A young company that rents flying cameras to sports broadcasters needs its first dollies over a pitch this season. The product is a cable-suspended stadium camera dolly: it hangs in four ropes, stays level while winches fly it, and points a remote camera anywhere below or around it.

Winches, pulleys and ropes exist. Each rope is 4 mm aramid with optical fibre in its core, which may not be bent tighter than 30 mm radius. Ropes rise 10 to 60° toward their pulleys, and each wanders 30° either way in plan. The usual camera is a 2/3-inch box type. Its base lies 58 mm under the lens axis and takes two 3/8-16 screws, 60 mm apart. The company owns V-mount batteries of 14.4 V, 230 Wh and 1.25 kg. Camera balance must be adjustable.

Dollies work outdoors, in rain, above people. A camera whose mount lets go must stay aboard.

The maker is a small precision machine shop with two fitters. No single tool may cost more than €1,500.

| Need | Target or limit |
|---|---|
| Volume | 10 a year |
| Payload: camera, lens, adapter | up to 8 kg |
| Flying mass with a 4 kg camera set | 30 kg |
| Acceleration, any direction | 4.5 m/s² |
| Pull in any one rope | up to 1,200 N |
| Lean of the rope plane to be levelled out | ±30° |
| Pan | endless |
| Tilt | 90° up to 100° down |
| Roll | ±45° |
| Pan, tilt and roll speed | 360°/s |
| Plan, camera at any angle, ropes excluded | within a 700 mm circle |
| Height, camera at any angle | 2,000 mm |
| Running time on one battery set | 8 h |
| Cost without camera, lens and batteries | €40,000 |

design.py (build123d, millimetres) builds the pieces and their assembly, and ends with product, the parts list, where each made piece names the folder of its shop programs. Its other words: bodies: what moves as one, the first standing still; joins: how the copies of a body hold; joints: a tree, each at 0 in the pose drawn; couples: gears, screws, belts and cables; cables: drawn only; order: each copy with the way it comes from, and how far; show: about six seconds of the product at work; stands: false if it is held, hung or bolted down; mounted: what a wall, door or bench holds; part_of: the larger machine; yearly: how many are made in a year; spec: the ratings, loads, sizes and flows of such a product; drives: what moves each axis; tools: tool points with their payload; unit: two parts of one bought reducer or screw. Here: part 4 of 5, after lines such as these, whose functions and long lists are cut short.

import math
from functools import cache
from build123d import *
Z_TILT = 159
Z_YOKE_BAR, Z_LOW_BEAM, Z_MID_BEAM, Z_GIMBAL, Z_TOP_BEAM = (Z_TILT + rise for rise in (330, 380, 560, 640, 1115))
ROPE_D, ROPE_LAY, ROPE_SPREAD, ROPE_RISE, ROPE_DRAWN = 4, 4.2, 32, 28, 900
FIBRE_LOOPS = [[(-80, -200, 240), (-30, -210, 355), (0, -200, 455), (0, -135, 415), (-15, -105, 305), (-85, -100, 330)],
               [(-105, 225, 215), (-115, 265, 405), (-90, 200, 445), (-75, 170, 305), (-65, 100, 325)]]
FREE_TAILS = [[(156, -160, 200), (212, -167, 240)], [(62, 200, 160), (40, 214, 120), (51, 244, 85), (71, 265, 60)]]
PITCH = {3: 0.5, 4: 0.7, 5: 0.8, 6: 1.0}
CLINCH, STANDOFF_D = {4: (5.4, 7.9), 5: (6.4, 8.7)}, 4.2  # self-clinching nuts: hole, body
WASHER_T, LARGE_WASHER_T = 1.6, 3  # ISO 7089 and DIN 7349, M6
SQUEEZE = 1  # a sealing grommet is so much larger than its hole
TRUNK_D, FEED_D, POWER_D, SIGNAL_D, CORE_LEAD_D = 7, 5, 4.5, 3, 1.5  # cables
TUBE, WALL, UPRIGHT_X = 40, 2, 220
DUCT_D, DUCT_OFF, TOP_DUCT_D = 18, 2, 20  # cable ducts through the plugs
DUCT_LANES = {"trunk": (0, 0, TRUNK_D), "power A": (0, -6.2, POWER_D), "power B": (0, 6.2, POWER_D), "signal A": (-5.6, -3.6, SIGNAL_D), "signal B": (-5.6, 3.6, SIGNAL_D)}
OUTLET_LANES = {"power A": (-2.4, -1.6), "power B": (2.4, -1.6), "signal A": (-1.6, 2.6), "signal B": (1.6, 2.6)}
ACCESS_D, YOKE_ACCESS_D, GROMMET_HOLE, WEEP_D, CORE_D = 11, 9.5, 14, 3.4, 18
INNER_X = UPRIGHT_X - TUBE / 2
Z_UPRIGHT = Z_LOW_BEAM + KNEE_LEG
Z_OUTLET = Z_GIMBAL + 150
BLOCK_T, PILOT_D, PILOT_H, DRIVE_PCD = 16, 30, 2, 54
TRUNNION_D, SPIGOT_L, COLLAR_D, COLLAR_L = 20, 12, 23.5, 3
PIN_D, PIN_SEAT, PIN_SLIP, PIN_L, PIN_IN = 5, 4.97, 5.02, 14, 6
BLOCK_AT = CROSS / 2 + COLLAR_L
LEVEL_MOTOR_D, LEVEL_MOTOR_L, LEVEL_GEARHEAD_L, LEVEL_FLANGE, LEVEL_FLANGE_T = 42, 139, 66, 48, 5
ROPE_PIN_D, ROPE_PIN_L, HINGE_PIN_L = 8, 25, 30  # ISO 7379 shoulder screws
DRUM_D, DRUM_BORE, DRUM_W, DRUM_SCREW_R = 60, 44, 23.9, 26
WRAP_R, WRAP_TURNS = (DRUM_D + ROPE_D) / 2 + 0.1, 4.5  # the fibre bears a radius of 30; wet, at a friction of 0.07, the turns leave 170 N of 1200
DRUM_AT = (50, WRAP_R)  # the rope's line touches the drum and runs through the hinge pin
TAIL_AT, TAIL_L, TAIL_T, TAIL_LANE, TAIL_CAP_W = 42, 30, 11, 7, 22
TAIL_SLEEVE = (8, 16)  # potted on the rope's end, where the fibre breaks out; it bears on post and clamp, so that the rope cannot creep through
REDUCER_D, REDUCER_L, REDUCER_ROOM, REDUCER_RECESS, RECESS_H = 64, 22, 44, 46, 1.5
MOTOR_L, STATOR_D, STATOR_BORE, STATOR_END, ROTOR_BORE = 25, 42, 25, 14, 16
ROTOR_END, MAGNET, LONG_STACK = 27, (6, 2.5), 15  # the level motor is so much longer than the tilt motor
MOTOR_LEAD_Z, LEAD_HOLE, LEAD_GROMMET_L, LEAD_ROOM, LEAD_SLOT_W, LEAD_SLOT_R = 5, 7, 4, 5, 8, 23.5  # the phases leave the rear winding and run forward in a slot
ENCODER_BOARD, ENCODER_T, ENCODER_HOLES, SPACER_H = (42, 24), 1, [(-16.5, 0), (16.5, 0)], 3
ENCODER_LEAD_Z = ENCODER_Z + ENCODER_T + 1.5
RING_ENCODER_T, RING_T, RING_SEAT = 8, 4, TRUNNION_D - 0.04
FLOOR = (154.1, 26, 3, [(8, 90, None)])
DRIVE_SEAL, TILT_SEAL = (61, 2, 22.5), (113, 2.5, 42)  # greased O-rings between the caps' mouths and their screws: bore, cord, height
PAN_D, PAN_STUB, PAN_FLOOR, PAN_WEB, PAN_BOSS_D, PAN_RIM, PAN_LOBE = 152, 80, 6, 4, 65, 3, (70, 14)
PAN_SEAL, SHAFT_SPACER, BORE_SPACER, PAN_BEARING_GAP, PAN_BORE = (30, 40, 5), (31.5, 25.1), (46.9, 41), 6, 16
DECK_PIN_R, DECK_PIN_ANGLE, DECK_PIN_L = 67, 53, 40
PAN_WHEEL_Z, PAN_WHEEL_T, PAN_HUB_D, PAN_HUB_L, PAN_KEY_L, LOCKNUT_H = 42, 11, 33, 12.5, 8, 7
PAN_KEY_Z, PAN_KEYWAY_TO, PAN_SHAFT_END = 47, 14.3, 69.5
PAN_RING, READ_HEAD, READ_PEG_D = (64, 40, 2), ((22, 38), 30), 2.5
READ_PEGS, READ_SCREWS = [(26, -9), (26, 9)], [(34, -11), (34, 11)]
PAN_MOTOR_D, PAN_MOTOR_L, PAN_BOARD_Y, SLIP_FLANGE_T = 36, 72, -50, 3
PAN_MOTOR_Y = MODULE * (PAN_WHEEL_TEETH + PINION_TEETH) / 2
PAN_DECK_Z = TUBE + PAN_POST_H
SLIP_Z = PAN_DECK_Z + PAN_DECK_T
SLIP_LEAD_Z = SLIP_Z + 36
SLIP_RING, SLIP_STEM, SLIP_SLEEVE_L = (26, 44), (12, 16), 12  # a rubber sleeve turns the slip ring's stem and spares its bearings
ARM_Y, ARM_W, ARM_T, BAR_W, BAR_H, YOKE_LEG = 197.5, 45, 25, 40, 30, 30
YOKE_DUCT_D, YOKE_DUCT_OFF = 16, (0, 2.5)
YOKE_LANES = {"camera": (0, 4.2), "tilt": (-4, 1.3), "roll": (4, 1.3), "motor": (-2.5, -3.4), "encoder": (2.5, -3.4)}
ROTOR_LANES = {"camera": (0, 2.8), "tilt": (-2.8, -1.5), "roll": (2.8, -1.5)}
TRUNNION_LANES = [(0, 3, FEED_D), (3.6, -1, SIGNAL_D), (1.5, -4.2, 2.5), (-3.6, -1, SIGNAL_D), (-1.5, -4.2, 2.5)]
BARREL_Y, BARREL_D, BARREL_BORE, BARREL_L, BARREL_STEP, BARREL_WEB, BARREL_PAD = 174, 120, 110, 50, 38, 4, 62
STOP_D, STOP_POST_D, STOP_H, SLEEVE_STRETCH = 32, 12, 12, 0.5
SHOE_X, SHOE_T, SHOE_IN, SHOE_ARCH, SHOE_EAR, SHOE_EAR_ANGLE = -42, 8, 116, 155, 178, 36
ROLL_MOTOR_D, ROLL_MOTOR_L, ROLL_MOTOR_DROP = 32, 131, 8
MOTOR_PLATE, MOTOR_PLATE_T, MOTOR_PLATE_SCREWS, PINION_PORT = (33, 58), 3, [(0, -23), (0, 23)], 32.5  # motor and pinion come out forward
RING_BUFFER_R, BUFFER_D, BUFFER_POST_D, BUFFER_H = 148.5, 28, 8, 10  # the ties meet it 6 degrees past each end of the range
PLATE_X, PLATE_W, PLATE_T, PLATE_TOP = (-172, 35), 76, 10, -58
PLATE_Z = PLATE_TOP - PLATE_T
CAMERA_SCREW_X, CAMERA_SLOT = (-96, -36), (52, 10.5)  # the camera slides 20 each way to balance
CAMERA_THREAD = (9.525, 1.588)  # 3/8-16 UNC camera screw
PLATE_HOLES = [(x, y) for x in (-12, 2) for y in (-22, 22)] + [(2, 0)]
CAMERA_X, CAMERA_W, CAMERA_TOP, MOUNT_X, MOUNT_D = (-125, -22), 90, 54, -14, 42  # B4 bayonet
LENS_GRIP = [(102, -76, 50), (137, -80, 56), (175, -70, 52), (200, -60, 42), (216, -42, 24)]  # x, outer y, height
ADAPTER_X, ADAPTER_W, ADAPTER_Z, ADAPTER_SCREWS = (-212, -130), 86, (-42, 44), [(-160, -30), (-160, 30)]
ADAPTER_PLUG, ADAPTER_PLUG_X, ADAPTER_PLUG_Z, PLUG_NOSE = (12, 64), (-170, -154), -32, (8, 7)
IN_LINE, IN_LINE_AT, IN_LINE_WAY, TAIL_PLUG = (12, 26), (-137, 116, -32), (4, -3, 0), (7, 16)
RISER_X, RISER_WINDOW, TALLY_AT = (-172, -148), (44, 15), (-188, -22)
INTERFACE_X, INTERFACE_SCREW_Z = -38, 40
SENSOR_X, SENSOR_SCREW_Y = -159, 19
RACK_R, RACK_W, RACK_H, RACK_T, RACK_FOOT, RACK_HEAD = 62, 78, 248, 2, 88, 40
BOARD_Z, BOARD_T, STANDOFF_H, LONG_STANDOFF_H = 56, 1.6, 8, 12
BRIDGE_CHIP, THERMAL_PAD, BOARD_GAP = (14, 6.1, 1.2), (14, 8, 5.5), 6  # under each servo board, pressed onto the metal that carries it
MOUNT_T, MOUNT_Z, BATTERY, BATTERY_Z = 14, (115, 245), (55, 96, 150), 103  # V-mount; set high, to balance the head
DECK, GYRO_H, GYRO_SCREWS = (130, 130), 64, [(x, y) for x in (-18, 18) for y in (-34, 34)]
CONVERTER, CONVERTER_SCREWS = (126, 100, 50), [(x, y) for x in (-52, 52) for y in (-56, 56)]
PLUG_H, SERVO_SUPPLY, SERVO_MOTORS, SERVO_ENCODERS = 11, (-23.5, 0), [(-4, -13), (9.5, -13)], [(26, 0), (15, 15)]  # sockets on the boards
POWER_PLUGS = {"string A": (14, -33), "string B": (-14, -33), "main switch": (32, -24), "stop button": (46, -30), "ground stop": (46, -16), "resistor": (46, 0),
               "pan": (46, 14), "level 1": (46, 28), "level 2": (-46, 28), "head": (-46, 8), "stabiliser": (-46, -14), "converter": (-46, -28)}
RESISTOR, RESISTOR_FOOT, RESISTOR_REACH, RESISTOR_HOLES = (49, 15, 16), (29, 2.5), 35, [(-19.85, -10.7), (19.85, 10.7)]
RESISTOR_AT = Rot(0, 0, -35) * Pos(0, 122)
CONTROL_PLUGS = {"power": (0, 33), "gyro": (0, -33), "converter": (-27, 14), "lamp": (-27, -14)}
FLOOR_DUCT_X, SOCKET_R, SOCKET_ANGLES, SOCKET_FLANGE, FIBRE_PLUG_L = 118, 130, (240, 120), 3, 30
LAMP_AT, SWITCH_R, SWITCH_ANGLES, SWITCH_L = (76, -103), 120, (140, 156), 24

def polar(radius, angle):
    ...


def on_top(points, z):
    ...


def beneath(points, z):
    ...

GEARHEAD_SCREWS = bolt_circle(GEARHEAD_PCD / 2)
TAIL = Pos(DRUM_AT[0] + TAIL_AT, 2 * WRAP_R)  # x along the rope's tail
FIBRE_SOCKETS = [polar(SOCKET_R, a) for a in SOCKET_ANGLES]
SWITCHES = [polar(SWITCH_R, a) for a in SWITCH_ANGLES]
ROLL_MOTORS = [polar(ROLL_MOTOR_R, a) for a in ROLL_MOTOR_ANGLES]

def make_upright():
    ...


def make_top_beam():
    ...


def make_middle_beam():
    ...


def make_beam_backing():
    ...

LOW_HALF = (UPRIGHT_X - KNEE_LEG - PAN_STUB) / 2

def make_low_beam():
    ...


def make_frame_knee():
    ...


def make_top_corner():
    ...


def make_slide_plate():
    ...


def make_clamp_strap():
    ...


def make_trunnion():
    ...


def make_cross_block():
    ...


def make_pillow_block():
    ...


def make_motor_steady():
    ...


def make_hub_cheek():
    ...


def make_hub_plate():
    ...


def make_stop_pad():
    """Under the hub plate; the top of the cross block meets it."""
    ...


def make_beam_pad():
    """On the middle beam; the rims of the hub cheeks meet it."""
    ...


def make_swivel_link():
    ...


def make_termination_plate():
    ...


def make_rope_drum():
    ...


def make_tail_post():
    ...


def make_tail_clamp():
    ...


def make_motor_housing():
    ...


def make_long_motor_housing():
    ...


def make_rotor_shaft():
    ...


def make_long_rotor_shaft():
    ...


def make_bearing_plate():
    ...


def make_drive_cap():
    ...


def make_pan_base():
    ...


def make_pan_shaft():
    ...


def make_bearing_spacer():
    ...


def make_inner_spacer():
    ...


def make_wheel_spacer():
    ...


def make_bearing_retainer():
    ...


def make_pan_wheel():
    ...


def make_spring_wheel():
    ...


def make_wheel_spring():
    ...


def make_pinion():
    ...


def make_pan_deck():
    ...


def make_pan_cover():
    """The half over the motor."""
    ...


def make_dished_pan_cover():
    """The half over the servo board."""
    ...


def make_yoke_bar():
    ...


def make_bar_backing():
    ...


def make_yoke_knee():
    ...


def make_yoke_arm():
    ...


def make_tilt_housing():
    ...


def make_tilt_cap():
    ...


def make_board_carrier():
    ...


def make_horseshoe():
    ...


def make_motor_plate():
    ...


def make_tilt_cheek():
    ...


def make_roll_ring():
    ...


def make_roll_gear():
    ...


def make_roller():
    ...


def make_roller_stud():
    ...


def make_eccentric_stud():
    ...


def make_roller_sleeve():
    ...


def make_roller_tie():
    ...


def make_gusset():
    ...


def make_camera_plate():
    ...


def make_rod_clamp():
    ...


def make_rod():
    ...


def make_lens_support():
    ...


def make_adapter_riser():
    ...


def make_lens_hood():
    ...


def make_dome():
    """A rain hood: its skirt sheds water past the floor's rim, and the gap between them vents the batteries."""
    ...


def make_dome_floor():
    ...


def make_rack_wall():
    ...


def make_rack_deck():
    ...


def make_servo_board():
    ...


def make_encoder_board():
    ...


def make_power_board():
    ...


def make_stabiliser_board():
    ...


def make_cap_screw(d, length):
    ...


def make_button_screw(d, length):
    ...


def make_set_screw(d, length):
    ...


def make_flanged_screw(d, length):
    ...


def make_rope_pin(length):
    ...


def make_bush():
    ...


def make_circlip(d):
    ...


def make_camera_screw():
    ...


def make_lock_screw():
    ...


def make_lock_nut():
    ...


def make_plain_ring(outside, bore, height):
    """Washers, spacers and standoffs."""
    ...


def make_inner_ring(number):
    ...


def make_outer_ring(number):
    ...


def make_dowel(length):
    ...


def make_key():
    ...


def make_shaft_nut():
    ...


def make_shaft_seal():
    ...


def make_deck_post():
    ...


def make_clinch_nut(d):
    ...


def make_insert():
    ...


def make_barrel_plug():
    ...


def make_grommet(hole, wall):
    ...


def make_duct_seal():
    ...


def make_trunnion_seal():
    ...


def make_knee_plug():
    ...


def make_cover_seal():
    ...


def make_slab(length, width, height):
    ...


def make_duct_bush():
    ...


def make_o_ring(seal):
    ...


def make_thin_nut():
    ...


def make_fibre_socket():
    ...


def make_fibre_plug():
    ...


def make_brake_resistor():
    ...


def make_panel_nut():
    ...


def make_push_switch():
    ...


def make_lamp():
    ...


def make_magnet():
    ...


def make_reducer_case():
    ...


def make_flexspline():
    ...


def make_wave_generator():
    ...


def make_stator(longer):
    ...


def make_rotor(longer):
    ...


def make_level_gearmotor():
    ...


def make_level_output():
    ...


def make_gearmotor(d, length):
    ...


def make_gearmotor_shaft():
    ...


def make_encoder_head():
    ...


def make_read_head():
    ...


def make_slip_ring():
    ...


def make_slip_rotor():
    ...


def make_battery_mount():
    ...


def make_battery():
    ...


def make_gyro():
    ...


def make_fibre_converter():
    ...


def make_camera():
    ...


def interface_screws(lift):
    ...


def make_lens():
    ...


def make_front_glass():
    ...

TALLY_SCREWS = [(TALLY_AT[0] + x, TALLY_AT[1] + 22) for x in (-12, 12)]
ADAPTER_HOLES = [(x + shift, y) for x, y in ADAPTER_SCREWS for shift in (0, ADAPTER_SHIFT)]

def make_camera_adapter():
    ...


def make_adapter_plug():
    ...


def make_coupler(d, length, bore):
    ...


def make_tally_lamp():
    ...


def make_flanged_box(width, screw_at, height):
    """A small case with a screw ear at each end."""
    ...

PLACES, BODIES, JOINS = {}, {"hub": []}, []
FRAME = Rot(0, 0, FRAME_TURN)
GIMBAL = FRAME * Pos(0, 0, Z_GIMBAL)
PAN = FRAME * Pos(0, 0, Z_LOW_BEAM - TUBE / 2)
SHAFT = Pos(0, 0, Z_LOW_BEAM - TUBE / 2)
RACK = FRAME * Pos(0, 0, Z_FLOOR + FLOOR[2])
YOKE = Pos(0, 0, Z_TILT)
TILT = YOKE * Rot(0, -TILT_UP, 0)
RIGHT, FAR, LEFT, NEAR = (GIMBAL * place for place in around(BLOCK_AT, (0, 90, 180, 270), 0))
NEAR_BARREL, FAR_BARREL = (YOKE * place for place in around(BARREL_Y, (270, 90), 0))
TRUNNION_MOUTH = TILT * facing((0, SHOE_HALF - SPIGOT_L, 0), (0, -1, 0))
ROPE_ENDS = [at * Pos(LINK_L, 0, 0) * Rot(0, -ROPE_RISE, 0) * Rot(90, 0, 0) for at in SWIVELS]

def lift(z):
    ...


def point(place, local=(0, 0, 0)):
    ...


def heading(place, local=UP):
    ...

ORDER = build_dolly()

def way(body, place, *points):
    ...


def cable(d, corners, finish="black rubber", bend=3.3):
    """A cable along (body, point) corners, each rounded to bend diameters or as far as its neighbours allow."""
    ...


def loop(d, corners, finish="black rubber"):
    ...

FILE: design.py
def plug(body, board, at, reach=16):
    """From a board's socket straight outward."""
    return way(body, board, (*at, PLUG_H), (*at, PLUG_H + reach))


def rope(k):
    """Straight onto the drum, round it, and through the tail clamp into its sleeve."""
    end, body, first = ROPE_ENDS[k], f"termination {k + 1}", -ROPE_LAY * WRAP_TURNS / 2
    stations = [((ROPE_DRAWN, 0, 0), 180), ((DRUM_AT[0] + DRUM_D, 0, first), 180)]
    for angle in range(0, round(WRAP_TURNS * 360) + 1, 30):
        x, y = polar(WRAP_R, 270 - angle)
        stations.append(((DRUM_AT[0] + x, DRUM_AT[1] + y, first + ROPE_LAY * angle / 360), 180 - angle))
    stations += [(point(TAIL, (x, 0, TAIL_LANE)), 0) for x in (-TAIL_L / 2, TAIL_L / 2 + TAIL_SLEEVE[1])]
    return {"d": ROPE_D, "finish": "grey fabric", "through": [[body, point(end, p), heading(end, (*polar(1, run), 0))] for p, run in stations]}


def rope_tail(k):
    """The fibre that leaves the rope's sleeve."""
    return way(f"termination {k + 1}", PLACES["Rope sleeve"][k] * lift(TAIL_SLEEVE[1]), (0, 0, 0), (0, 0, 20))


def in_dome(*points):
    return way("frame", RACK, *points)


def into_upright(side, lane, height=70):
    """From a height in the dome through the floor, the top beam and the top corner."""
    off, y, _ = DUCT_LANES[lane]
    x = side * (FLOOR_DUCT_X + off)
    return in_dome((x, y, height)) + way("frame", FRAME, (x, y, Z_TOP_BEAM + off - 5), (side * (UPRIGHT_X + off + 1), y, Z_TOP_BEAM + off + 3))


def to_grommet(side, lane, height):
    y, z = OUTLET_LANES[lane]
    return into_upright(side, lane, height) + way("frame", FRAME, *[(side * x, y, Z_OUTLET + z) for x in (UPRIGHT_X + DUCT_LANES[lane][0], INNER_X - 22)])


def round_tower(z):
    """From the left board to the right one, past the stabiliser board."""
    return in_dome(*[(*polar(112, a), z) for a in range(210, 331, 30)])


def to_pan_unit(side, lane):
    """Down an upright, round the knee, along the low beam and up through the deck."""
    x, y, z = side * (UPRIGHT_X - DUCT_OFF), 0.9 * DUCT_LANES[lane][1], Z_LOW_BEAM + DUCT_OFF
    return (into_upright(side, lane) + way("frame", FRAME, (x, y, Z_UPRIGHT + 100), (x, y, z), (side * (PAN_STUB + LOW_HALF), y, z))
            + way("frame", PAN, (side * PAN_MOTOR_Y, y, TUBE / 2), (side * PAN_MOTOR_Y, y, SLIP_LEAD_Z)))


def to_slip_ring(side):
    return to_pan_unit(side, "trunk") + way("frame", PAN, (side * SLIP_RING[0] / 2, 0, SLIP_LEAD_Z))


def down_arm(side, lane):
    """Through a yoke knee and down its arm, to where the cable turns in the barrel."""
    x, outward = YOKE_LANES[lane]
    y, z = side * (ARM_Y + outward), Z_YOKE_BAR - YOKE_DUCT_OFF[1] + outward - Z_TILT
    return way("yoke", YOKE, (x, y, z), (x, y, 35 if side > 0 > outward else 39))


def from_slip_rotor(lane, over):
    """Into the far barrel, and out to a height over its boards."""
    low = Z_YOKE_BAR - YOKE_DUCT_OFF[1] + YOKE_LANES[lane][1]
    return (way("yoke", SHAFT, (*ROTOR_LANES[lane], SLIP_Z - SLIP_STEM[1])) + way("yoke", Pos(), (*ROTOR_LANES[lane], low)) + down_arm(1, lane)
            + way("yoke", FAR_BARREL, (-YOKE_LANES[lane][0], 39, over)))


def through_trunnion(lane, over, out):
    """From a height in the far barrel through the seal, and so far out of it."""
    x, y, _ = lane
    return way("yoke", TRUNNION_MOUTH, (x, y, -SPIGOT_L - COLLAR_L - over)) + way("tilt frame", TRUNNION_MOUTH, (x, y, out))


def phase_leads(body, back, longer=0):
    """From the rear winding along the housing's slot, into the jacket that the grommet seals."""
    rear, slot, jacket = STATOR_END + longer, -STATOR_D / 2 - 2, LEAD_GROMMET_L - REDUCER_D / 2
    return [cable(CORE_LEAD_D, way(body, back, (x, -14, rear + CORE_LEAD_D / 2), (x, slot, rear + 3.5), (x, slot, MOTOR_LEAD_Z), (x, jacket, MOTOR_LEAD_Z)), "red rubber")
            for x in (-CORE_LEAD_D, 0, CORE_LEAD_D)]


def to_motor(body, back, reach):
    return way(body, back, (0, -reach, MOTOR_LEAD_Z), (0, LEAD_GROMMET_L - REDUCER_D / 2, MOTOR_LEAD_Z))


def to_encoder(body, rear, reach, drop=0):
    return way(body, rear, (0, -reach, ENCODER_LEAD_Z - drop), (0, 1 - ENCODER_BOARD[1] / 2, ENCODER_LEAD_Z))


def dome_cables():
    power, control = PLACES["Power board"][0], PLACES["Stabiliser board"][0]
    _, level_2, level_1, _, _ = PLACES["Servo board"]
    mount, edge, roof, lead = RACK_R + MOUNT_T / 2, RACK_W / 2, RACK_H + RACK_T + 5, MOUNT_Z[0] + 25
    feed = {name: plug("frame", power, at, 26) for name, at in POWER_PLUGS.items()}
    port = {name: plug("frame", control, at, 18) for name, at in CONTROL_PLUGS.items()}
    cables = [
        cable(POWER_D, feed["level 2"] + in_dome((104, 90, 90), (104, -23, 90)) + plug("frame", level_2, SERVO_SUPPLY, 25)[::-1]),
        cable(POWER_D, feed["level 1"] + in_dome((-100, 85, 80)) + plug("frame", level_1, SERVO_SUPPLY, 21)[::-1]),
        cable(3, feed["stabiliser"] + in_dome((76, 95, 46), (66, 66, 80), (20, 20, 100), (20, -20, 100), (70, -70, 89)) + port["power"][::-1], "yellow rubber"),
        cable(3, feed["converter"] + in_dome((80, 90, 30), (60, 56, 66), (28, 22, 84), (28, 22, roof)), "yellow rubber"),
        cable(3, feed["ground stop"] + in_dome((-72, 88, 44), (-60, 58, 80), (-22, 22, 100), (-22, 22, roof)), "yellow rubber"),
        cable(POWER_D, plug("frame", power, POWER_PLUGS["resistor"], 50) + in_dome((-10, 142, 44))
              + way("frame", RACK * RESISTOR_AT, (-RESISTOR_REACH - 25, 0, RESISTOR[2] / 2), (-RESISTOR_REACH, 0, RESISTOR[2] / 2))),
        cable(CORE_LEAD_D, way("frame", RACK * RESISTOR_AT * lift(RESISTOR[2] / 2), (-RESISTOR_REACH - 6, 0, 0), (-RESISTOR_REACH, 18, 0), (RESISTOR_REACH, 18, 0), (RESISTOR_REACH, 0, 0))),
        cable(3, port["converter"] + in_dome((-68, -70, 74), (-10, -10, 84), (-10, -10, roof)), "blue rubber"),
        cable(3, port["gyro"] + in_dome((70, -70, 30), (30, -30, 86), (0, -20, 86), (0, -20, GYRO_H)), "blue rubber"),
    ]
    for off, colour in ((-1.27, "black"), (1.27, "red")):
        (x, y), leg = CONTROL_PLUGS["lamp"], (LAMP_AT[0] + off, LAMP_AT[1])
        pad = way("frame", control, (x + off, y, BOARD_T), (x + off, y, 22 - off))
        cables.append(cable(1.2, pad + in_dome((*leg, 42 + off), (*leg, 5)), f"{colour} rubber"))
    for side, name in ((-1, "string A"), (1, "string B")):
        link = in_dome((side * mount, -side * edge, lead + 40), (side * mount, -side * mount, lead + 40), (side * edge, -side * mount, lead + 40))
        corner = in_dome((side * mount, edge, lead), (side * mount, 62, lead), (side * 80, 80, 100), (side * 80, 80, 23), (side * 45, 122, 23))
        cables += [cable(5, run, "red rubber") for run in (link, corner + plug("frame", power, POWER_PLUGS[name], 43)[::-1])]
    for at, name in zip(SWITCHES, ("main switch", "stop button")):
        z = SWITCH_L + 9
        cables.append(cable(3, in_dome((*at, SWITCH_L - FLOOR[2]), (*at, z), (-80, 102, z)) + feed[name][::-1]))
    for k, at, slack in zip((0, 3), FIBRE_SOCKETS, FIBRE_LOOPS):
        inlet = (at[0] / 2, math.copysign(CONVERTER[1] / 2, at[1]), roof + 20)
        boot = -FLOOR[2] - SOCKET_FLANGE - FIBRE_PLUG_L
        cables.append(loop(3, in_dome((*at, 12 - FLOOR[2]), (*at, roof + 20), (inlet[0], inlet[1] * 1.6, roof + 20), inlet), "grey rubber"))
        cables.append(loop(3, rope_tail(k) + way("frame", GIMBAL, *slack) + in_dome((*at, boot - 30), (*at, boot)), "grey rubber"))
    cables += [loop(3, rope_tail(k) + way(f"termination {k + 1}", GIMBAL, *free), "grey rubber") for k, free in zip((1, 2), FREE_TAILS)]
    return cables


def frame_cables():
    pan, level_2, level_1, _, _ = PLACES["Servo board"]
    power, drive = PLACES["Power board"][0], PLACES["Long motor housing"][0]
    tail, motor_top, outlet = BLOCK_AT + BLOCK_T + LEVEL_MOTOR_L - 8, SLIP_Z + PAN_MOTOR_L - 8, Z_OUTLET - Z_GIMBAL
    (motor_a, motor_b), (encoder_a, encoder_b) = SERVO_MOTORS, SERVO_ENCODERS
    cables = [
        cable(TRUNK_D, plug("frame", power, POWER_PLUGS["head"], 40) + in_dome((104, 92, 66), (FLOOR_DUCT_X + 8, 45, 70)) + to_slip_ring(1)),
        cable(TRUNK_D, in_dome((-24, -24, RACK_H + RACK_T + 5), (-24, -24, 100), (-84, -80, 92)) + to_slip_ring(-1), "green rubber"),
        cable(POWER_D, plug("frame", power, POWER_PLUGS["pan"], 22) + in_dome((-105, 75, 70), (-134, 16, 70)) + to_pan_unit(-1, "power A")
              + plug("frame", pan, SERVO_SUPPLY, 19)[::-1]),
        cable(POWER_D, plug("frame", pan, motor_a) + way("frame", PAN, (22, -30, 103), (24, 4, 90), (42, PAN_MOTOR_Y, 90), (42, PAN_MOTOR_Y, motor_top - 14),
                                                       (PAN_MOTOR_D / 2, PAN_MOTOR_Y, motor_top - 14))),
        cable(SIGNAL_D, plug("frame", pan, encoder_a, 12) + way("frame", PAN, (30, 0, 88), (48, 40, 92), (48, PAN_MOTOR_Y, motor_top), (PAN_MOTOR_D / 2, PAN_MOTOR_Y, motor_top))),
        cable(SIGNAL_D, plug("frame", pan, encoder_b, 10) + way("frame", PAN, (PAN_MOTOR_Y, -10, 97), (PAN_MOTOR_Y, -10, PAN_DECK_Z - 5), (READ_HEAD[0][1], -10, PAN_DECK_Z - 5))),
        cable(POWER_D, plug("frame", level_1, motor_a, 22) + round_tower(52) + to_grommet(1, "power A", 52) + way("frame", GIMBAL, (170, -45, 0), (130, -70, -90))
              + to_motor("hub", drive, 60)),
        *phase_leads("hub", drive, LONG_STACK),
        cable(SIGNAL_D, plug("frame", level_1, encoder_a) + round_tower(62) + to_grommet(1, "signal A", 62) + way("frame", GIMBAL, (170, -50, 0), (130, -85, -90))
              + to_encoder("hub", drive * lift(LONG_STACK), 55)),
        cable(SIGNAL_D, plug("frame", level_1, encoder_b, 10) + to_grommet(-1, "signal B", 60) + way("frame", GIMBAL, (-170, 45, -10), (-100, 95, -75))
              + way("hub", FAR, (0, -22, 60), (0, -22, BLOCK_T + RING_ENCODER_T))),
    ]
    # The level 2 leads hang in bows, which the middle beam takes up as it is trimmed.
    for side, lane, socket, height, x in ((1, "power B", motor_b, 43, tail - 14), (1, "signal B", encoder_a, 50, tail),
                                          (-1, "power B", motor_a, 32, tail - 14), (-1, "signal A", encoder_b, 78, tail)):
        detour = round_tower(height)[::-1] if side < 0 else []
        bow = way("frame", GIMBAL, (side * x, 60, outlet - 20), (side * x, 66, 66), (side * x, 0, 50), (side * x, 0, LEVEL_MOTOR_D / 2))
        cables.append(cable(DUCT_LANES[lane][2], plug("frame", level_2, socket, 18) + detour + to_grommet(side, lane, height) + bow))
    return cables


def yoke_cables():
    *_, tilt, roll = PLACES["Servo board"]
    drive, arm = PLACES["Motor housing"][0], ARM_Y - BARREL_Y

    def across(lane, over, side):
        """From the far barrel through the yoke, and round one side of the tilt reducer."""
        return (way("yoke", FAR_BARREL, (-YOKE_LANES[lane][0], 35, over)) + down_arm(1, lane)[::-1] + down_arm(-1, lane)
                + way("yoke", NEAR_BARREL, (side * 30, 34, arm), (side * 42, 8, 30), (side * 38, -24, 38)))

    return [
        cable(POWER_D, from_slip_rotor("tilt", 64) + plug("yoke", tilt, SERVO_SUPPLY, 21)[::-1]),
        cable(POWER_D, from_slip_rotor("roll", 59) + plug("yoke", roll, SERVO_SUPPLY)[::-1]),
        cable(POWER_D, plug("yoke", tilt, SERVO_MOTORS[0]) + across("motor", 59, -1) + way("yoke", drive, (-22, -47, MOTOR_LEAD_Z)) + to_motor("yoke", drive, 47)),
        *phase_leads("yoke", drive),
        cable(SIGNAL_D, plug("yoke", tilt, SERVO_ENCODERS[0], 10) + across("encoder", 53, 1) + way("yoke", drive, (0, -42, 14)) + to_encoder("yoke", drive, 38, 2)),
        cable(SIGNAL_D, plug("yoke", tilt, SERVO_ENCODERS[1], 10) + way("yoke", FAR_BARREL, (8, -44, 53), (0, -44, BLOCK_T + 4), (0, -REDUCER_D / 2, BLOCK_T + 4))),
    ]


def roll_cables():
    roll, tail = PLACES["Servo board"][-1], SHOE_X + SHOE_T + MOTOR_PLATE_T + ROLL_MOTOR_L
    (near, z), (far, _) = ROLL_MOTORS
    top, boot = z + ROLL_MOTOR_D / 2, [(tail + 36, near + 10, z), (tail, near, z)]

    def arch(radius):
        return [(SHOE_X + SHOE_T + 4, *polar(radius, a)) for a in range(30, 151, 20)]

    runs = [(SERVO_MOTORS[0], 56, 11, [(tail - 22, far, 12), (tail - 22, far, top)]),
            (SERVO_ENCODERS[0], 60, 4, [(2, far - 3, 2), (tail - 8, far - 4, 12), (tail - 8, far - 4, top - 0.5)]),
            (SERVO_MOTORS[1], 64, 12, [*arch(132), (-4, near + 14, 20), (tail + 30, near + 8, 16), (tail + 68, near - 10, 12), (tail + 54, near + 15, z), boot[1]]),
            (SERVO_ENCODERS[1], 52, 4, [(-2, far + 2, 2), *arch(128), (-4, near + 18, 20), (tail - 8, near, 12), (tail - 8, near, top)])]
    cables = [cable(lane[2], plug("yoke", roll, socket, over - 43) + through_trunnion(lane, over, out) + way("tilt frame", TILT, *run))
              for lane, (socket, over, out, run) in zip(TRUNNION_LANES[1:], runs)]
    return cables + [cable(6, way("tilt frame", TILT, *boot))]


def cradle_cables():
    side, (x, y) = CAMERA_W / 2, PLATE_HOLES[3]
    sensor, video = (way("cradle", at, (0, 0, ADAPTER_PLUG[1] + 14), (0, 0, ADAPTER_PLUG[1])) for at in PLACES["Adapter plug"])
    return [
        cable(FEED_D, from_slip_rotor("camera", 60) + through_trunnion(TRUNNION_LANES[0], 60, 47) + way("tilt frame", TILT, (20, 92, 60), (10, 40, 98))
              + way("cradle", TILT, (-25, 0, 82), (-145, 22, 75), (-145, 22, ADAPTER_Z[1])), bend=4.4),
        # A steel strop through the plate and round the lens's neck keeps lens and camera, should their mounts let go
        cable(1.5, way("cradle", TILT * Pos(x, 0), (0, 6, PLATE_Z - 6), (0, y, PLATE_Z - 6), (0, y, PLATE_TOP + 8), *[(0, *polar(30, a)) for a in range(-15, 196, 30)],
                       (0, -y, PLATE_TOP + 8), (0, -y, PLATE_Z - 6), (0, 5, PLATE_Z - 6)), "steel"),
        loop(4, way("cradle", TILT, (-146, -ADAPTER_W / 2, -8), (-146, -62, -8), (-178, -64, 42), (-217, -70, 70), (-232, -74, 30), (-204, -74, -12), (-160, -72, -40), (-118, -66, -20), (-118, -side, -20))),
        loop(4, way("cradle", TILT, (INTERFACE_X + 15, -side - 7, 30), (10, -side - 7, 44), (38, -side - 7, 28), (60, -side - 7, -12), (LENS_GRIP[0][0], -side - 7, -12))),
        loop(2, way("cradle", TILT, (INTERFACE_X + 15, -side - 7, 18), (0, -side - 7, 18), (45, -side + 4, 22), (LENS_GRIP[0][0], -side - 7, 15))),
        loop(3, way("cradle", TILT, (SENSOR_X, SENSOR_SCREW_Y - 4.5, PLATE_Z - 9), (SENSOR_X, 60, PLATE_Z - 9), (ADAPTER_PLUG_X[0], 112, -58)) + sensor),
        loop(3, way("cradle", TILT, (-112, side, ADAPTER_PLUG_Z)) + way("cradle", PLACES["In-line coupler"][0], (0, 0, IN_LINE[1] + 11), (0, 0, -21)) + video[1:]),
        loop(2.5, way("cradle", TILT, (INTERFACE_X - 15, -side - 7, -24), (-110, -side - 9, -34), (-138, -side - 12, -30), (-138, -ADAPTER_W / 2, -30))),
        loop(2.5, way("cradle", TILT, (TALLY_AT[0] + 18.5, TALLY_AT[1], ADAPTER_Z[1] + 14), (-150, TALLY_AT[1], ADAPTER_Z[1] + 14), (-150, TALLY_AT[1], ADAPTER_Z[1]))),
    ]


# ================================================================ materials, finishes and bought units
AL_6061, AL_7075, AL_SHEET, AL_TUBE = "aluminium 6061-T6", "aluminium 7075-T6", "aluminium 5052-H32", "aluminium 6063-T6"
STAINLESS, ACETAL, POLYURETHANE = "stainless steel 303", "acetal (POM)", "TPU"
TEMPERED = "stainless steel 420"  # bar sold quenched and tempered, yield 500 MPa
GREY, DARK, BLACK, RED, GREEN = (f"{colour} anodised aluminium" for colour in ("#7d808a", "#3c3d42", "#18191b", "#9a2018", "#55692f"))
BARE, STEEL, PALE_PAINT, GREY_PAINT = "aluminium", "stainless steel", "#cfd2e0 paint", "#85888f paint"
PAN_BEARING = "sealed angular-contact ball bearing 7005, 25 x 47 x 12"
LEVEL_RATIO, TILT_RATIO = 120, 50
LEVEL_REDUCER, TILT_REDUCER = (f"strain wave reducer size 17, {ratio}:1, with input bearing and splined shaft" for ratio in (LEVEL_RATIO, TILT_RATIO))
LEVEL_MOTOR = "DC servo gearmotor 42 mm, 24 V 70 W, planetary 196:1, 18 Nm continuous, splined shaft, with multi-turn absolute SSI encoder"
PAN_MOTOR = "brushless servo gearmotor 36 mm, 24 V 70 W, play-free strain wave gear 30:1, 1.9 Nm, with SSI encoder"
ROLL_MOTOR = "DC servo gearmotor 32 mm, 24 V 60 W, planetary 5.8:1, 0.4 Nm, with multi-turn absolute SSI encoder"
READ_HEAD_UNIT = "absolute ring encoder read head, 19 bit, SSI on RS-422, 3.3 V"
SLIP_RING_UNIT = "capsule slip ring, 4 x 10 A, 8 x 2 A and one HD-SDI line"
FRAMELESS_MOTOR = "frameless brushless motor 42 x 13, 24 V 65 W, 0.2 Nm, 0.6 Nm at 8 A"
LONG_MOTOR = "frameless brushless motor 42 x 28, 24 V 100 W, 0.5 Nm at 5 A"
ZOOM_LENS = "wide zoom lens, B4 bayonet, with 12 V servos"


def made(folder, material, finish, **more):
    return {"folder": folder, "material": material, "finish": finish, **more}


def unit(name, finish, grams, threads=(), **more):
    return {"bought": name, "finish": finish, "grams": grams, "threads": list(threads), **more}


def fastener(name):
    return {"bought": name, "finish": STEEL}


def thread(d, start, end, male=False, pitch=None):
    return {"male": male, "d": d, "pitch": pitch or PITCH[d], "from": list(start), "to": list(end)}


def tapped(d, places, depth, pitch=None):
    return [thread(d, point(place), point(place, (0, 0, -depth)), False, pitch) for place in places]


def hinge(name, on, moves, place, **more):
    return {"name": name, "type": "hinge", "on": on, "moves": moves, "at": point(place), "axis": heading(place), **more}


CAMERA_THREADS = tapped(CAMERA_THREAD[0], beneath([(x, 0) for x in CAMERA_SCREW_X], PLATE_TOP), 12, CAMERA_THREAD[1]) + tapped(3, interface_screws(0), 8)
SWITCH_THREAD = [thread(12, (0, 0, 0), (0, 0, -13), True, 1)]
SOCKET_THREADS = [thread(12, (0, 0, 0), (0, 0, -12), True, 1), thread(12, (0, 0, SOCKET_FLANGE), (0, 0, SOCKET_FLANGE + 8), True, 1)]
ADAPTER_THREADS = tapped(4, beneath(ADAPTER_HOLES, ADAPTER_Z[0]), 12) + tapped(3, on_top(TALLY_SCREWS, ADAPTER_Z[1]), 8)

if __name__ == "__main__":
    assembly = Compound(children=[
        *[at * make_upright() for at in PLACES["Upright"]],  # Upright
        *[at * make_top_beam() for at in PLACES["Top beam"]],  # Top beam
        *[at * make_middle_beam() for at in PLACES["Middle beam"]],  # Middle beam
        *[at * make_beam_backing() for at in PLACES["Beam backing"]],  # Beam backing
        *[at * make_beam_pad() for at in PLACES["Beam pad"]],  # Beam pad
        *[at * make_low_beam() for at in PLACES["Low beam"]],  # Low beam
        *[at * make_frame_knee() for at in PLACES["Frame knee"]],  # Frame knee
        *[at * make_top_corner() for at in PLACES["Top corner"]],  # Top corner
        *[at * make_slide_plate() for at in PLACES["Slide plate"]],  # Slide plate
        *[at * make_clamp_strap() for at in PLACES["Clamp strap"]],  # Clamp strap
        *[at * make_cross_block() for at in PLACES["Cross block"]],  # Cross block
        *[at * make_trunnion() for at in PLACES["Trunnion"]],  # Trunnion
        *[at * make_pillow_block() for at in PLACES["Pillow block"]],  # Pillow block
        *[at * make_motor_steady() for at in PLACES["Motor steady"]],  # Motor steady
        *[at * make_hub_cheek() for at in PLACES["Hub cheek"]],  # Hub cheek
        *[at * make_hub_plate() for at in PLACES["Hub plate"]],  # Hub plate
        *[at * make_stop_pad() for at in PLACES["Stop pad"]],  # Stop pad
        *[at * make_swivel_link() for at in PLACES["Swivel link"]],  # Swivel link
        *[at * make_termination_plate() for at in PLACES["Termination plate"]],  # Termination plate
        *[at * make_rope_drum() for at in PLACES["Rope drum"]],  # Rope drum
        *[at * make_tail_post() for at in PLACES["Tail post"]],  # Tail post
        *[at * make_tail_clamp() for at in PLACES["Tail clamp"]],  # Tail clamp
        *[at * make_long_motor_housing() for at in PLACES["Long motor housing"]],  # Long motor housing
        *[at * make_long_rotor_shaft() for at in PLACES["Long rotor shaft"]],  # Long rotor shaft
        *[at * make_motor_housing() for at in PLACES["Motor housing"]],  # Motor housing
        *[at * make_rotor_shaft() for at in PLACES["Rotor shaft"]],  # Rotor shaft
        *[at * make_bearing_plate() for at in PLACES["Bearing plate"]],  # Bearing plate
        *[at * make_drive_cap() for at in PLACES["Drive cap"]],  # Drive cap
        *[at * make_pan_base() for at in PLACES["Pan base"]],  # Pan base
        *[at * make_pan_shaft() for at in PLACES["Pan shaft"]],  # Pan shaft
        *[at * make_bearing_spacer() for at in PLACES["Bearing spacer"]],  # Bearing spacer
        *[at * make_inner_spacer() for at in PLACES["Inner spacer"]],  # Inner spacer

        *[at * make_wheel_spacer() for at in PLACES["Wheel spacer"]],  # Wheel spacer
        *[at * make_bearing_retainer() for at in PLACES["Bearing retainer"]],  # Bearing retainer
        *[at * make_pan_wheel() for at in PLACES["Pan wheel"]],  # Pan wheel
        *[at * make_spring_wheel() for at in PLACES["Spring wheel"]],  # Spring wheel
        *[at * make_wheel_spring() for at in PLACES["Wheel spring"]],  # Wheel spring
        *[at * make_pinion() for at in PLACES["Pinion"]],  # Pinion
        *[at * make_pan_deck() for at in PLACES["Pan deck"]],  # Pan deck
        *[at * make_pan_cover() for at in PLACES["Pan cover"]],  # Pan cover
        *[at * make_dished_pan_cover() for at in PLACES["Dished pan cover"]],  # Dished pan cover
        *[at * make_yoke_bar() for at in PLACES["Yoke bar"]],  # Yoke bar
        *[at * make_bar_backing() for at in PLACES["Bar backing"]],  # Bar backing
        *[at * make_yoke_knee() for at in PLACES["Yoke knee"]],  # Yoke knee
        *[at * make_yoke_arm() for at in PLACES["Yoke arm"]],  # Yoke arm
        *[at * make_tilt_housing() for at in PLACES["Tilt housing"]],  # Tilt housing
        *[at * make_tilt_cap() for at in PLACES["Tilt cap"]],  # Tilt cap
        *[at * make_board_carrier() for at in PLACES["Board carrier"]],  # Board carrier
        *[at * make_horseshoe() for at in PLACES["Horseshoe"]],  # Horseshoe
        *[at * make_motor_plate() for at in PLACES["Motor plate"]],  # Motor plate
        *[at * make_tilt_cheek() for at in PLACES["Tilt cheek"]],  # Tilt cheek
        *[at * make_roll_ring() for at in PLACES["Roll ring"]],  # Roll ring
        *[at * make_roll_gear() for at in PLACES["Roll gear"]],  # Roll gear
        *[at * make_roller() for at in PLACES["Roller"]],  # Roller
        *[at * make_roller() for at in PLACES["Red roller"]],  # Red roller
        *[at * make_roller_stud() for at in PLACES["Roller stud"]],  # Roller stud
        *[at * make_eccentric_stud() for at in PLACES["Eccentric stud"]],  # Eccentric stud
        *[at * make_roller_sleeve() for at in PLACES["Roller sleeve"]],  # Roller sleeve
        *[at * make_roller_tie() for at in PLACES["Roller tie"]],  # Roller tie
        *[at * make_roller_tie() for at in PLACES["Red roller tie"]],  # Red roller tie
        *[at * make_gusset() for at in PLACES["Gusset"]],  # Gusset
        *[at * make_camera_plate() for at in PLACES["Camera plate"]],  # Camera plate
        *[at * make_rod_clamp() for at in PLACES["Rod clamp"]],  # Rod clamp
        *[at * make_rod_clamp() for at in PLACES["Rear rod clamp"]],  # Rear rod clamp
        *[at * make_rod() for at in PLACES["Rod"]],  # Rod
        *[at * make_lens_support() for at in PLACES["Lens support"]],  # Lens support
        *[at * make_adapter_riser() for at in PLACES["Adapter riser"]],  # Adapter riser
        *[at * make_lens_hood() for at in PLACES["Lens hood"]],  # Lens hood
        *[at * make_dome() for at in PLACES["Dome"]],  # Dome
        *[at * make_dome_floor() for at in PLACES["Dome floor"]],  # Dome floor
        *[at * make_rack_wall() for at in PLACES["Rack wall"]],  # Rack wall
        *[at * make_rack_deck() for at in PLACES["Rack deck"]],  # Rack deck
        *[at * make_servo_board() for at in PLACES["Servo board"]],  # Servo board
        *[at * make_encoder_board() for at in PLACES["Encoder board"]],  # Encoder board
        *[at * make_power_board() for at in PLACES["Power board"]],  # Power board
        *[at * make_stabiliser_board() for at in PLACES["Stabiliser board"]],  # Stabiliser board
        *[at * make_inner_ring("6804") for at in PLACES["Trunnion bearing inner ring"]],  # Trunnion bearing inner ring
        *[at * make_outer_ring("6804") for at in PLACES["Trunnion bearing outer ring"]],  # Trunnion bearing outer ring
        *[at * make_inner_ring("686") for at in PLACES["Rotor bearing inner ring"]],  # Rotor bearing inner ring
        *[at * make_outer_ring("686") for at in PLACES["Rotor bearing outer ring"]],  # Rotor bearing outer ring
        *[at * make_inner_ring("698") for at in PLACES["Roller bearing inner ring"]],  # Roller bearing inner ring
        *[at * make_outer_ring("698") for at in PLACES["Roller bearing outer ring"]],  # Roller bearing outer ring
        *[at * make_inner_ring("7005") for at in PLACES["Pan bearing inner ring"]],  # Pan bearing inner ring
        *[at * make_outer_ring("7005") for at in PLACES["Pan bearing outer ring"]],  # Pan bearing outer ring
        *[at * make_reducer_case() for at in PLACES["Level reducer"]],  # Level reducer
        *[at * make_flexspline() for at in PLACES["Level flexspline"]],  # Level flexspline
        *[at * make_wave_generator() for at in PLACES["Level wave generator"]],  # Level wave generator
        *[at * make_reducer_case() for at in PLACES["Tilt reducer"]],  # Tilt reducer
        *[at * make_flexspline() for at in PLACES["Tilt flexspline"]],  # Tilt flexspline
        *[at * make_wave_generator() for at in PLACES["Tilt wave generator"]],  # Tilt wave generator
        *[at * make_stator(LONG_STACK) for at in PLACES["Long stator"]],  # Long stator
        *[at * make_rotor(LONG_STACK) for at in PLACES["Long rotor"]],  # Long rotor
        *[at * make_stator(0) for at in PLACES["Stator"]],  # Stator
        *[at * make_rotor(0) for at in PLACES["Rotor"]],  # Rotor
        *[at * make_level_gearmotor() for at in PLACES["Level gearmotor"]],  # Level gearmotor
        *[at * make_level_output() for at in PLACES["Level motor shaft"]],  # Level motor shaft
        *[at * make_gearmotor(PAN_MOTOR_D, PAN_MOTOR_L) for at in PLACES["Pan gearmotor"]],  # Pan gearmotor
        *[at * make_gearmotor_shaft() for at in PLACES["Pan motor shaft"]],  # Pan motor shaft
        *[at * make_gearmotor(ROLL_MOTOR_D, ROLL_MOTOR_L) for at in PLACES["Roll gearmotor"]],  # Roll gearmotor
        *[at * make_gearmotor_shaft() for at in PLACES["Roll motor shaft"]],  # Roll motor shaft
        *[at * make_encoder_head() for at in PLACES["Encoder head"]],  # Encoder head
        *[at * make_plain_ring(28, TRUNNION_D, RING_T) for at in PLACES["Encoder ring"]],  # Encoder ring
        *[at * make_read_head() for at in PLACES["Pan read head"]],  # Pan read head
        *[at * make_plain_ring(*PAN_RING) for at in PLACES["Pan encoder ring"]],  # Pan encoder ring
        *[at * make_magnet() for at in PLACES["Encoder magnet"]],  # Encoder magnet
        *[at * make_slip_ring() for at in PLACES["Slip ring"]],  # Slip ring
        *[at * make_slip_rotor() for at in PLACES["Slip ring rotor"]],  # Slip ring rotor
        *[at * make_plain_ring(PAN_BORE + 0.3, SLIP_STEM[0] - 0.3, SLIP_SLEEVE_L) for at in PLACES["Slip ring sleeve"]],  # Slip ring sleeve
        *[at * make_battery() for at in PLACES["Battery"]],  # Battery
        *[at * make_battery_mount() for at in PLACES["Battery mount"]],  # Battery mount
        *[at * make_gyro() for at in PLACES["Gyro"]],  # Gyro
        *[at * make_fibre_converter() for at in PLACES["Fibre converter"]],  # Fibre converter
        *[at * make_fibre_socket() for at in PLACES["Fibre socket"]],  # Fibre socket
        *[at * make_fibre_plug() for at in PLACES["Fibre plug"]],  # Fibre plug
        *[at * make_brake_resistor() for at in PLACES["Brake resistor"]],  # Brake resistor
        *[at * make_slab(*BRIDGE_CHIP) for at in PLACES["Bridge chip"]],  # Bridge chip
        *[at * make_slab(*THERMAL_PAD) for at in PLACES["Thermal pad"]],  # Thermal pad
        *[at * make_camera() for at in PLACES["Camera"]],  # Camera
        *[at * make_lens() for at in PLACES["Lens"]],  # Lens
        *[at * make_front_glass() for at in PLACES["Front glass"]],  # Front glass
        *[at * make_camera_adapter() for at in PLACES["Camera adapter"]],  # Camera adapter
        *[at * make_adapter_plug() for at in PLACES["Adapter plug"]],  # Adapter plug
        *[at * make_coupler(*IN_LINE, 3) for at in PLACES["In-line coupler"]],  # In-line coupler
        *[at * make_plain_ring(TAIL_SLEEVE[0], ROPE_D, TAIL_SLEEVE[1]) for at in PLACES["Rope sleeve"]],  # Rope sleeve
        *[at * make_coupler(*TAIL_PLUG, 3) for at in PLACES["Tail cap"]],  # Tail cap
        *[at * make_tally_lamp() for at in PLACES["Tally lamp"]],  # Tally lamp
        *[at * make_flanged_box(30, INTERFACE_SCREW_Z, 14) for at in PLACES["Lens interface"]],  # Lens interface
        *[at * make_flanged_box(24, SENSOR_SCREW_Y, 14) for at in PLACES["Cradle sensor"]],  # Cradle sensor
        *[at * make_panel_nut() for at in PLACES["Switch nut"]],  # Switch nut
        *[at * make_push_switch() for at in PLACES["Main switch"]],  # Main switch
        *[at * make_push_switch() for at in PLACES["Stop button"]],  # Stop button
        *[at * make_lamp() for at in PLACES["Status lamp"]],  # Status lamp
        *[at * make_grommet(6, 1.4) for at in PLACES["Small grommet"]],  # Small grommet
        *[at * make_duct_seal() for at in PLACES["Large grommet"]],  # Large grommet
        *[at * make_plain_ring(LEAD_HOLE + SQUEEZE / 2, POWER_D, LEAD_GROMMET_L) for at in PLACES["Lead grommet"]],  # Lead grommet
        *[at * make_trunnion_seal() for at in PLACES["Trunnion seal"]],  # Trunnion seal
        *[at * make_knee_plug() for at in PLACES["Knee plug"]],  # Knee plug
        *[at * make_cover_seal() for at in PLACES["Cover seal"]],  # Cover seal
        *[at * make_duct_bush() for at in PLACES["Duct bush"]],  # Duct bush
        *[at * make_o_ring(DRIVE_SEAL) for at in PLACES["Drive cap seal"]],  # Drive cap seal
        *[at * make_o_ring(TILT_SEAL) for at in PLACES["Tilt cap seal"]],  # Tilt cap seal
        *[at * make_plain_ring(STOP_POST_D, 6.4, STOP_H) for at in PLACES["Stop post"]],  # Stop post
        *[at * make_plain_ring(STOP_D, STOP_POST_D - SLEEVE_STRETCH, STOP_H) for at in PLACES["Stop sleeve"]],  # Stop sleeve
        *[at * make_barrel_plug() for at in PLACES["Barrel plug"]],  # Barrel plug
        *[at * make_thin_nut() for at in PLACES["Jam nut"]],  # Jam nut
        *[at * make_grommet(GROMMET_HOLE, WALL) for at in PLACES["Grommet"]],  # Grommet
        *[at * make_shaft_seal() for at in PLACES["Shaft seal"]],  # Shaft seal
        *[at * make_plain_ring(BUFFER_POST_D, 4.3, BUFFER_H) for at in PLACES["Buffer post"]],  # Buffer post
        *[at * make_plain_ring(BUFFER_D, BUFFER_POST_D - SLEEVE_STRETCH, BUFFER_H) for at in PLACES["Buffer"]],  # Buffer
        *[at * make_shaft_nut() for at in PLACES["Shaft nut"]],  # Shaft nut
        *[at * make_key() for at in PLACES["Key"]],  # Key
        *[at * make_dowel(PIN_L) for at in PLACES["Dowel"]],  # Dowel
        *[at * make_dowel(DECK_PIN_L) for at in PLACES["Long dowel"]],  # Long dowel
        *[at * make_circlip(6) for at in PLACES["Rotor circlip"]],  # Rotor circlip
        *[at * make_circlip(TRUNNION_D) for at in PLACES["Trunnion circlip"]],  # Trunnion circlip
        *[at * make_rope_pin(ROPE_PIN_L) for at in PLACES["Rope pin"]],  # Rope pin
        *[at * make_rope_pin(HINGE_PIN_L) for at in PLACES["Long rope pin"]],  # Long rope pin
        *[at * make_bush() for at in PLACES["Bush"]],  # Bush
        *[at * make_lock_screw() for at in PLACES["Lock screw"]],  # Lock screw
        *[at * make_flanged_screw(4, 8) for at in PLACES["Keeper screw"]],  # Keeper screw
        *[at * make_flanged_screw(4, 16) for at in PLACES["Flanged screw M4x16"]],  # Flanged screw M4x16
        *[at * make_flanged_screw(6, 25) for at in PLACES["Flanged screw M6x25"]],  # Flanged screw M6x25
        *[at * make_plain_ring(12, 6.4, 1.6) for at in PLACES["Washer"]],  # Washer
        *[at * make_plain_ring(17, 6.4, LARGE_WASHER_T) for at in PLACES["Large washer"]],  # Large washer
        *[at * make_lock_nut() for at in PLACES["Lock nut"]],  # Lock nut
        *[at * make_camera_screw() for at in PLACES["Camera screw"]],  # Camera screw
        *[at * make_deck_post() for at in PLACES["Deck post"]],  # Deck post
        *[at * make_plain_ring(STANDOFF_D, 3, STANDOFF_H) for at in PLACES["Standoff"]],  # Standoff
        *[at * make_plain_ring(STANDOFF_D, 3, LONG_STANDOFF_H) for at in PLACES["Long standoff"]],  # Long standoff
        *[at * make_clinch_nut(4) for at in PLACES["Clinch nut M4"]],  # Clinch nut M4
        *[at * make_clinch_nut(5) for at in PLACES["Clinch nut M5"]],  # Clinch nut M5
        *[at * make_plain_ring(6, 3.2, SPACER_H) for at in PLACES["Nylon spacer"]],  # Nylon spacer
        *[at * make_insert() for at in PLACES["Insert"]],  # Insert
        *[at * make_button_screw(3, 6) for at in PLACES["Button screw M3x6"]],  # Button screw M3x6
        *[at * make_button_screw(3, 8) for at in PLACES["Button screw M3x8"]],  # Button screw M3x8
        *[at * make_button_screw(3, 12) for at in PLACES["Button screw M3x12"]],  # Button screw M3x12
        *[at * make_button_screw(4, 8) for at in PLACES["Button screw M4x8"]],  # Button screw M4x8
        *[at * make_button_screw(4, 10) for at in PLACES["Button screw M4x10"]],  # Button screw M4x10
        *[at * make_button_screw(4, 20) for at in PLACES["Button screw M4x20"]],  # Button screw M4x20
        *[at * make_button_screw(5, 10) for at in PLACES["Button screw M5x10"]],  # Button screw M5x10
        *[at * make_cap_screw(3, 8) for at in PLACES["Cap screw M3x8"]],  # Cap screw M3x8
        *[at * make_cap_screw(3, 12) for at in PLACES["Cap screw M3x12"]],  # Cap screw M3x12
        *[at * make_cap_screw(4, 12) for at in PLACES["Cap screw M4x12"]],  # Cap screw M4x12
        *[at * make_cap_screw(4, 20) for at in PLACES["Cap screw M4x20"]],  # Cap screw M4x20
        *[at * make_cap_screw(4, 30) for at in PLACES["Cap screw M4x30"]],  # Cap screw M4x30
        *[at * make_cap_screw(4, 35) for at in PLACES["Cap screw M4x35"]],  # Cap screw M4x35
        *[at * make_cap_screw(4, 55) for at in PLACES["Cap screw M4x55"]],  # Cap screw M4x55
        *[at * make_cap_screw(4, 70) for at in PLACES["Cap screw M4x70"]],  # Cap screw M4x70
        *[at * make_cap_screw(5, 16) for at in PLACES["Cap screw M5x16"]],  # Cap screw M5x16
        *[at * make_cap_screw(5, 60) for at in PLACES["Cap screw M5x60"]],  # Cap screw M5x60
        *[at * make_cap_screw(6, 16) for at in PLACES["Cap screw M6x16"]],  # Cap screw M6x16
        *[at * make_cap_screw(6, 20) for at in PLACES["Cap screw M6x20"]],  # Cap screw M6x20
        *[at * make_cap_screw(6, 25) for at in PLACES["Cap screw M6x25"]],  # Cap screw M6x25
        *[at * make_cap_screw(6, 50) for at in PLACES["Cap screw M6x50"]],  # Cap screw M6x50
        *[at * make_set_screw(3, 4) for at in PLACES["Set screw M3x4"]],  # Set screw M3x4
        *[at * make_set_screw(4, 16) for at in PLACES["Set screw M4x16"]],  # Set screw M4x16
    ])

product = {
    "name": "Cable-suspended stadium camera dolly",
    "yearly": 10,
    "part_of": "four-winch stadium cable camera system",
    "stands": False,
    "mounted": ["Hub plate-1"],  # it hangs in its four ropes, and in flight the hub leans while the frame stays plumb
    "pieces": {
        "Upright": made("upright", AL_TUBE, GREY),
        "Top beam": made("top_beam", AL_TUBE, BLACK),
        "Middle beam": made("middle_beam", AL_TUBE, DARK),
        "Beam backing": made("beam_backing", AL_7075, BARE),
        "Beam pad": made("beam_pad", POLYURETHANE, "black rubber"),
        "Low beam": made("low_beam", AL_TUBE, GREY),
        "Frame knee": made("frame_knee", AL_6061, GREY),
        "Top corner": made("top_corner", AL_6061, GREY),
        "Slide plate": made("slide_plate", AL_6061, DARK),
        "Clamp strap": made("clamp_strap", AL_6061, DARK),
        "Cross block": made("cross_block", AL_7075, RED),
        "Trunnion": made("trunnion", TEMPERED, STEEL),
        "Pillow block": made("pillow_block", AL_6061, BLACK),
        "Motor steady": made("motor_steady", AL_6061, GREY),
        "Hub cheek": made("hub_cheek", AL_7075, BLACK),
        "Hub plate": made("hub_plate", AL_7075, BLACK),
        "Stop pad": made("stop_pad", POLYURETHANE, "black rubber"),
        "Swivel link": made("swivel_link", AL_7075, BLACK),
        "Termination plate": made("termination_plate", AL_7075, BLACK),
        "Rope drum": made("rope_drum", AL_6061, BLACK),
        "Tail post": made("tail_post", AL_6061, BLACK),
        "Tail clamp": made("tail_clamp", AL_7075, BLACK),
        "Long motor housing": made("long_motor_housing", AL_6061, BLACK),
        "Long rotor shaft": made("long_rotor_shaft", STAINLESS, STEEL),
        "Motor housing": made("motor_housing", AL_6061, BLACK),
        "Rotor shaft": made("rotor_shaft", STAINLESS, STEEL),
        "Bearing plate": made("bearing_plate", AL_6061, BARE),
        "Drive cap": made("drive_cap", AL_SHEET, PALE_PAINT),
        "Pan base": made("pan_base", AL_6061, BLACK),
        "Pan shaft": made("pan_shaft", STAINLESS, STEEL, threads=[thread(25, (0, 0, PAN_SHAFT_END), (0, 0, PAN_WHEEL_Z + PAN_HUB_L - 1), True, 1.5)]),
        "Bearing spacer": made("bearing_spacer", AL_6061, BARE),
        "Inner spacer": made("inner_spacer", AL_6061, BARE),
        "Wheel spacer": made("wheel_spacer", AL_6061, BARE),
        "Bearing retainer": made("bearing_retainer", AL_6061, BLACK),
        "Pan wheel": made("pan_wheel", AL_7075, DARK),
        "Spring wheel": made("spring_wheel", AL_7075, DARK),
        "Wheel spring": made("wheel_spring", "spring steel", "steel"),
        "Pinion": made("pinion", TEMPERED, STEEL),
        "Pan deck": made("pan_deck", AL_6061, BLACK),
        "Pan cover": made("pan_cover", "ASA", "#85888f plastic"),
        "Dished pan cover": made("dished_pan_cover", "ASA", "#85888f plastic"),
        "Yoke bar": made("yoke_bar", AL_TUBE, BLACK),
        "Bar backing": made("bar_backing", AL_7075, BARE),
        "Yoke knee": made("yoke_knee", AL_6061, GREY),
        "Yoke arm": made("yoke_arm", AL_TUBE, GREY),
        "Tilt housing": made("tilt_housing", AL_6061, BLACK),
        "Tilt cap": made("tilt_cap", AL_SHEET, GREY_PAINT),
        "Board carrier": made("board_carrier", AL_SHEET, BARE),
        "Horseshoe": made("horseshoe", AL_6061, BLACK),
        "Motor plate": made("motor_plate", AL_6061, BLACK),
        "Tilt cheek": made("tilt_cheek", AL_6061, BLACK),
        "Roll ring": made("roll_ring", AL_6061, DARK),
        "Roll gear": made("roll_gear", AL_7075, DARK),
        "Roller": made("roller", ACETAL, "black plastic"),
        "Red roller": made("roller", ACETAL, "#8c2018 plastic"),
        "Roller stud": made("roller_stud", STAINLESS, STEEL),
        "Eccentric stud": made("eccentric_stud", STAINLESS, STEEL),
        "Roller sleeve": made("roller_sleeve", STAINLESS, STEEL),
        "Roller tie": made("roller_tie", AL_6061, DARK),
        "Red roller tie": made("roller_tie", AL_6061, RED),
        "Gusset": made("gusset", AL_6061, BLACK),
        "Camera plate": made("camera_plate", AL_6061, GREEN),
        "Rod clamp": made("rod_clamp", AL_6061, GREEN),
        "Rear rod clamp": made("rod_clamp", AL_6061, BLACK),
        "Rod": made("rod", AL_6061, GREEN),
        "Lens support": made("lens_support", AL_6061, GREEN),
        "Adapter riser": made("adapter_riser", AL_6061, BLACK),
        "Lens hood": made("lens_hood", "ASA", "black plastic"),
        "Dome": made("dome", AL_SHEET, PALE_PAINT),
        "Dome floor": made("dome_floor", AL_SHEET, BLACK),
        "Rack wall": made("rack_wall", AL_SHEET, BARE),
        "Rack deck": made("rack_deck", AL_SHEET, BARE),
        "Servo board": made("servo_board", "FR4", "green"),
        "Encoder board": made("encoder_board", "FR4", "green"),
        "Power board": made("power_board", "FR4", "green"),
        "Stabiliser board": made("stabiliser_board", "FR4", "green"),
        "Trunnion bearing inner ring": {"bought": "BEARING 6804"},
        "Trunnion bearing outer ring": {"bought": "BEARING 6804"},
        "Rotor bearing inner ring": {"bought": "BEARING 686"},
        "Rotor bearing outer ring": {"bought": "BEARING 686"},
        "Roller bearing inner ring": {"bought": "BEARING 698"},
        "Roller bearing outer ring": {"bought": "BEARING 698"},
        "Pan bearing inner ring": unit(PAN_BEARING, "steel", 26),
        "Pan bearing outer ring": unit(PAN_BEARING, "steel", 52),
        "Level reducer": unit(LEVEL_REDUCER, BLACK, 210),
        "Level flexspline": unit(LEVEL_REDUCER, "steel", 75),
        "Level wave generator": unit(LEVEL_REDUCER, "steel", 50),
        "Tilt reducer": unit(TILT_REDUCER, BLACK, 210),
        "Tilt flexspline": unit(TILT_REDUCER, "steel", 75),
        "Tilt wave generator": unit(TILT_REDUCER, "steel", 50),
        "Long stator": unit(LONG_MOTOR, "copper", 175),
        "Long rotor": unit(LONG_MOTOR, "steel", 47),
        "Stator": unit(FRAMELESS_MOTOR, "copper", 80),
        "Rotor": unit(FRAMELESS_MOTOR, "steel", 19),
        "Level gearmotor": unit(LEVEL_MOTOR, "black paint", 870),
        "Level motor shaft": unit(LEVEL_MOTOR, "steel", 50),
        "Pan gearmotor": unit(PAN_MOTOR, "black paint", 330, tapped(3, beneath(GEARHEAD_SCREWS, 0), 8)),
        "Pan motor shaft": unit(PAN_MOTOR, "steel", 8),
        "Roll gearmotor": unit(ROLL_MOTOR, "black paint", 420, tapped(3, beneath(GEARHEAD_SCREWS, 0), 8)),
        "Roll motor shaft": unit(ROLL_MOTOR, "steel", 8),
        "Encoder head": unit(READ_HEAD_UNIT + ", in a flanged case", "black plastic", 40),
        "Encoder ring": unit("magnetic encoder ring 20 x 28 x 4", "steel", 9),
        "Pan read head": unit(READ_HEAD_UNIT, "black plastic", 10, tapped(3, on_top(READ_SCREWS, 0), 7.5)),
        "Pan encoder ring": unit("magnetic encoder ring 40 x 64 x 2", "steel", 26),
        "Encoder magnet": {"bought": "MAGNET 6x2.5"},
        "Slip ring": unit(SLIP_RING_UNIT, BLACK, 80),
        "Slip ring rotor": unit(SLIP_RING_UNIT, "brass", 25),
        "Slip ring sleeve": unit("silicone tube 12 x 16, cut to length", "black rubber", 1.3, material="rubber silicone"),
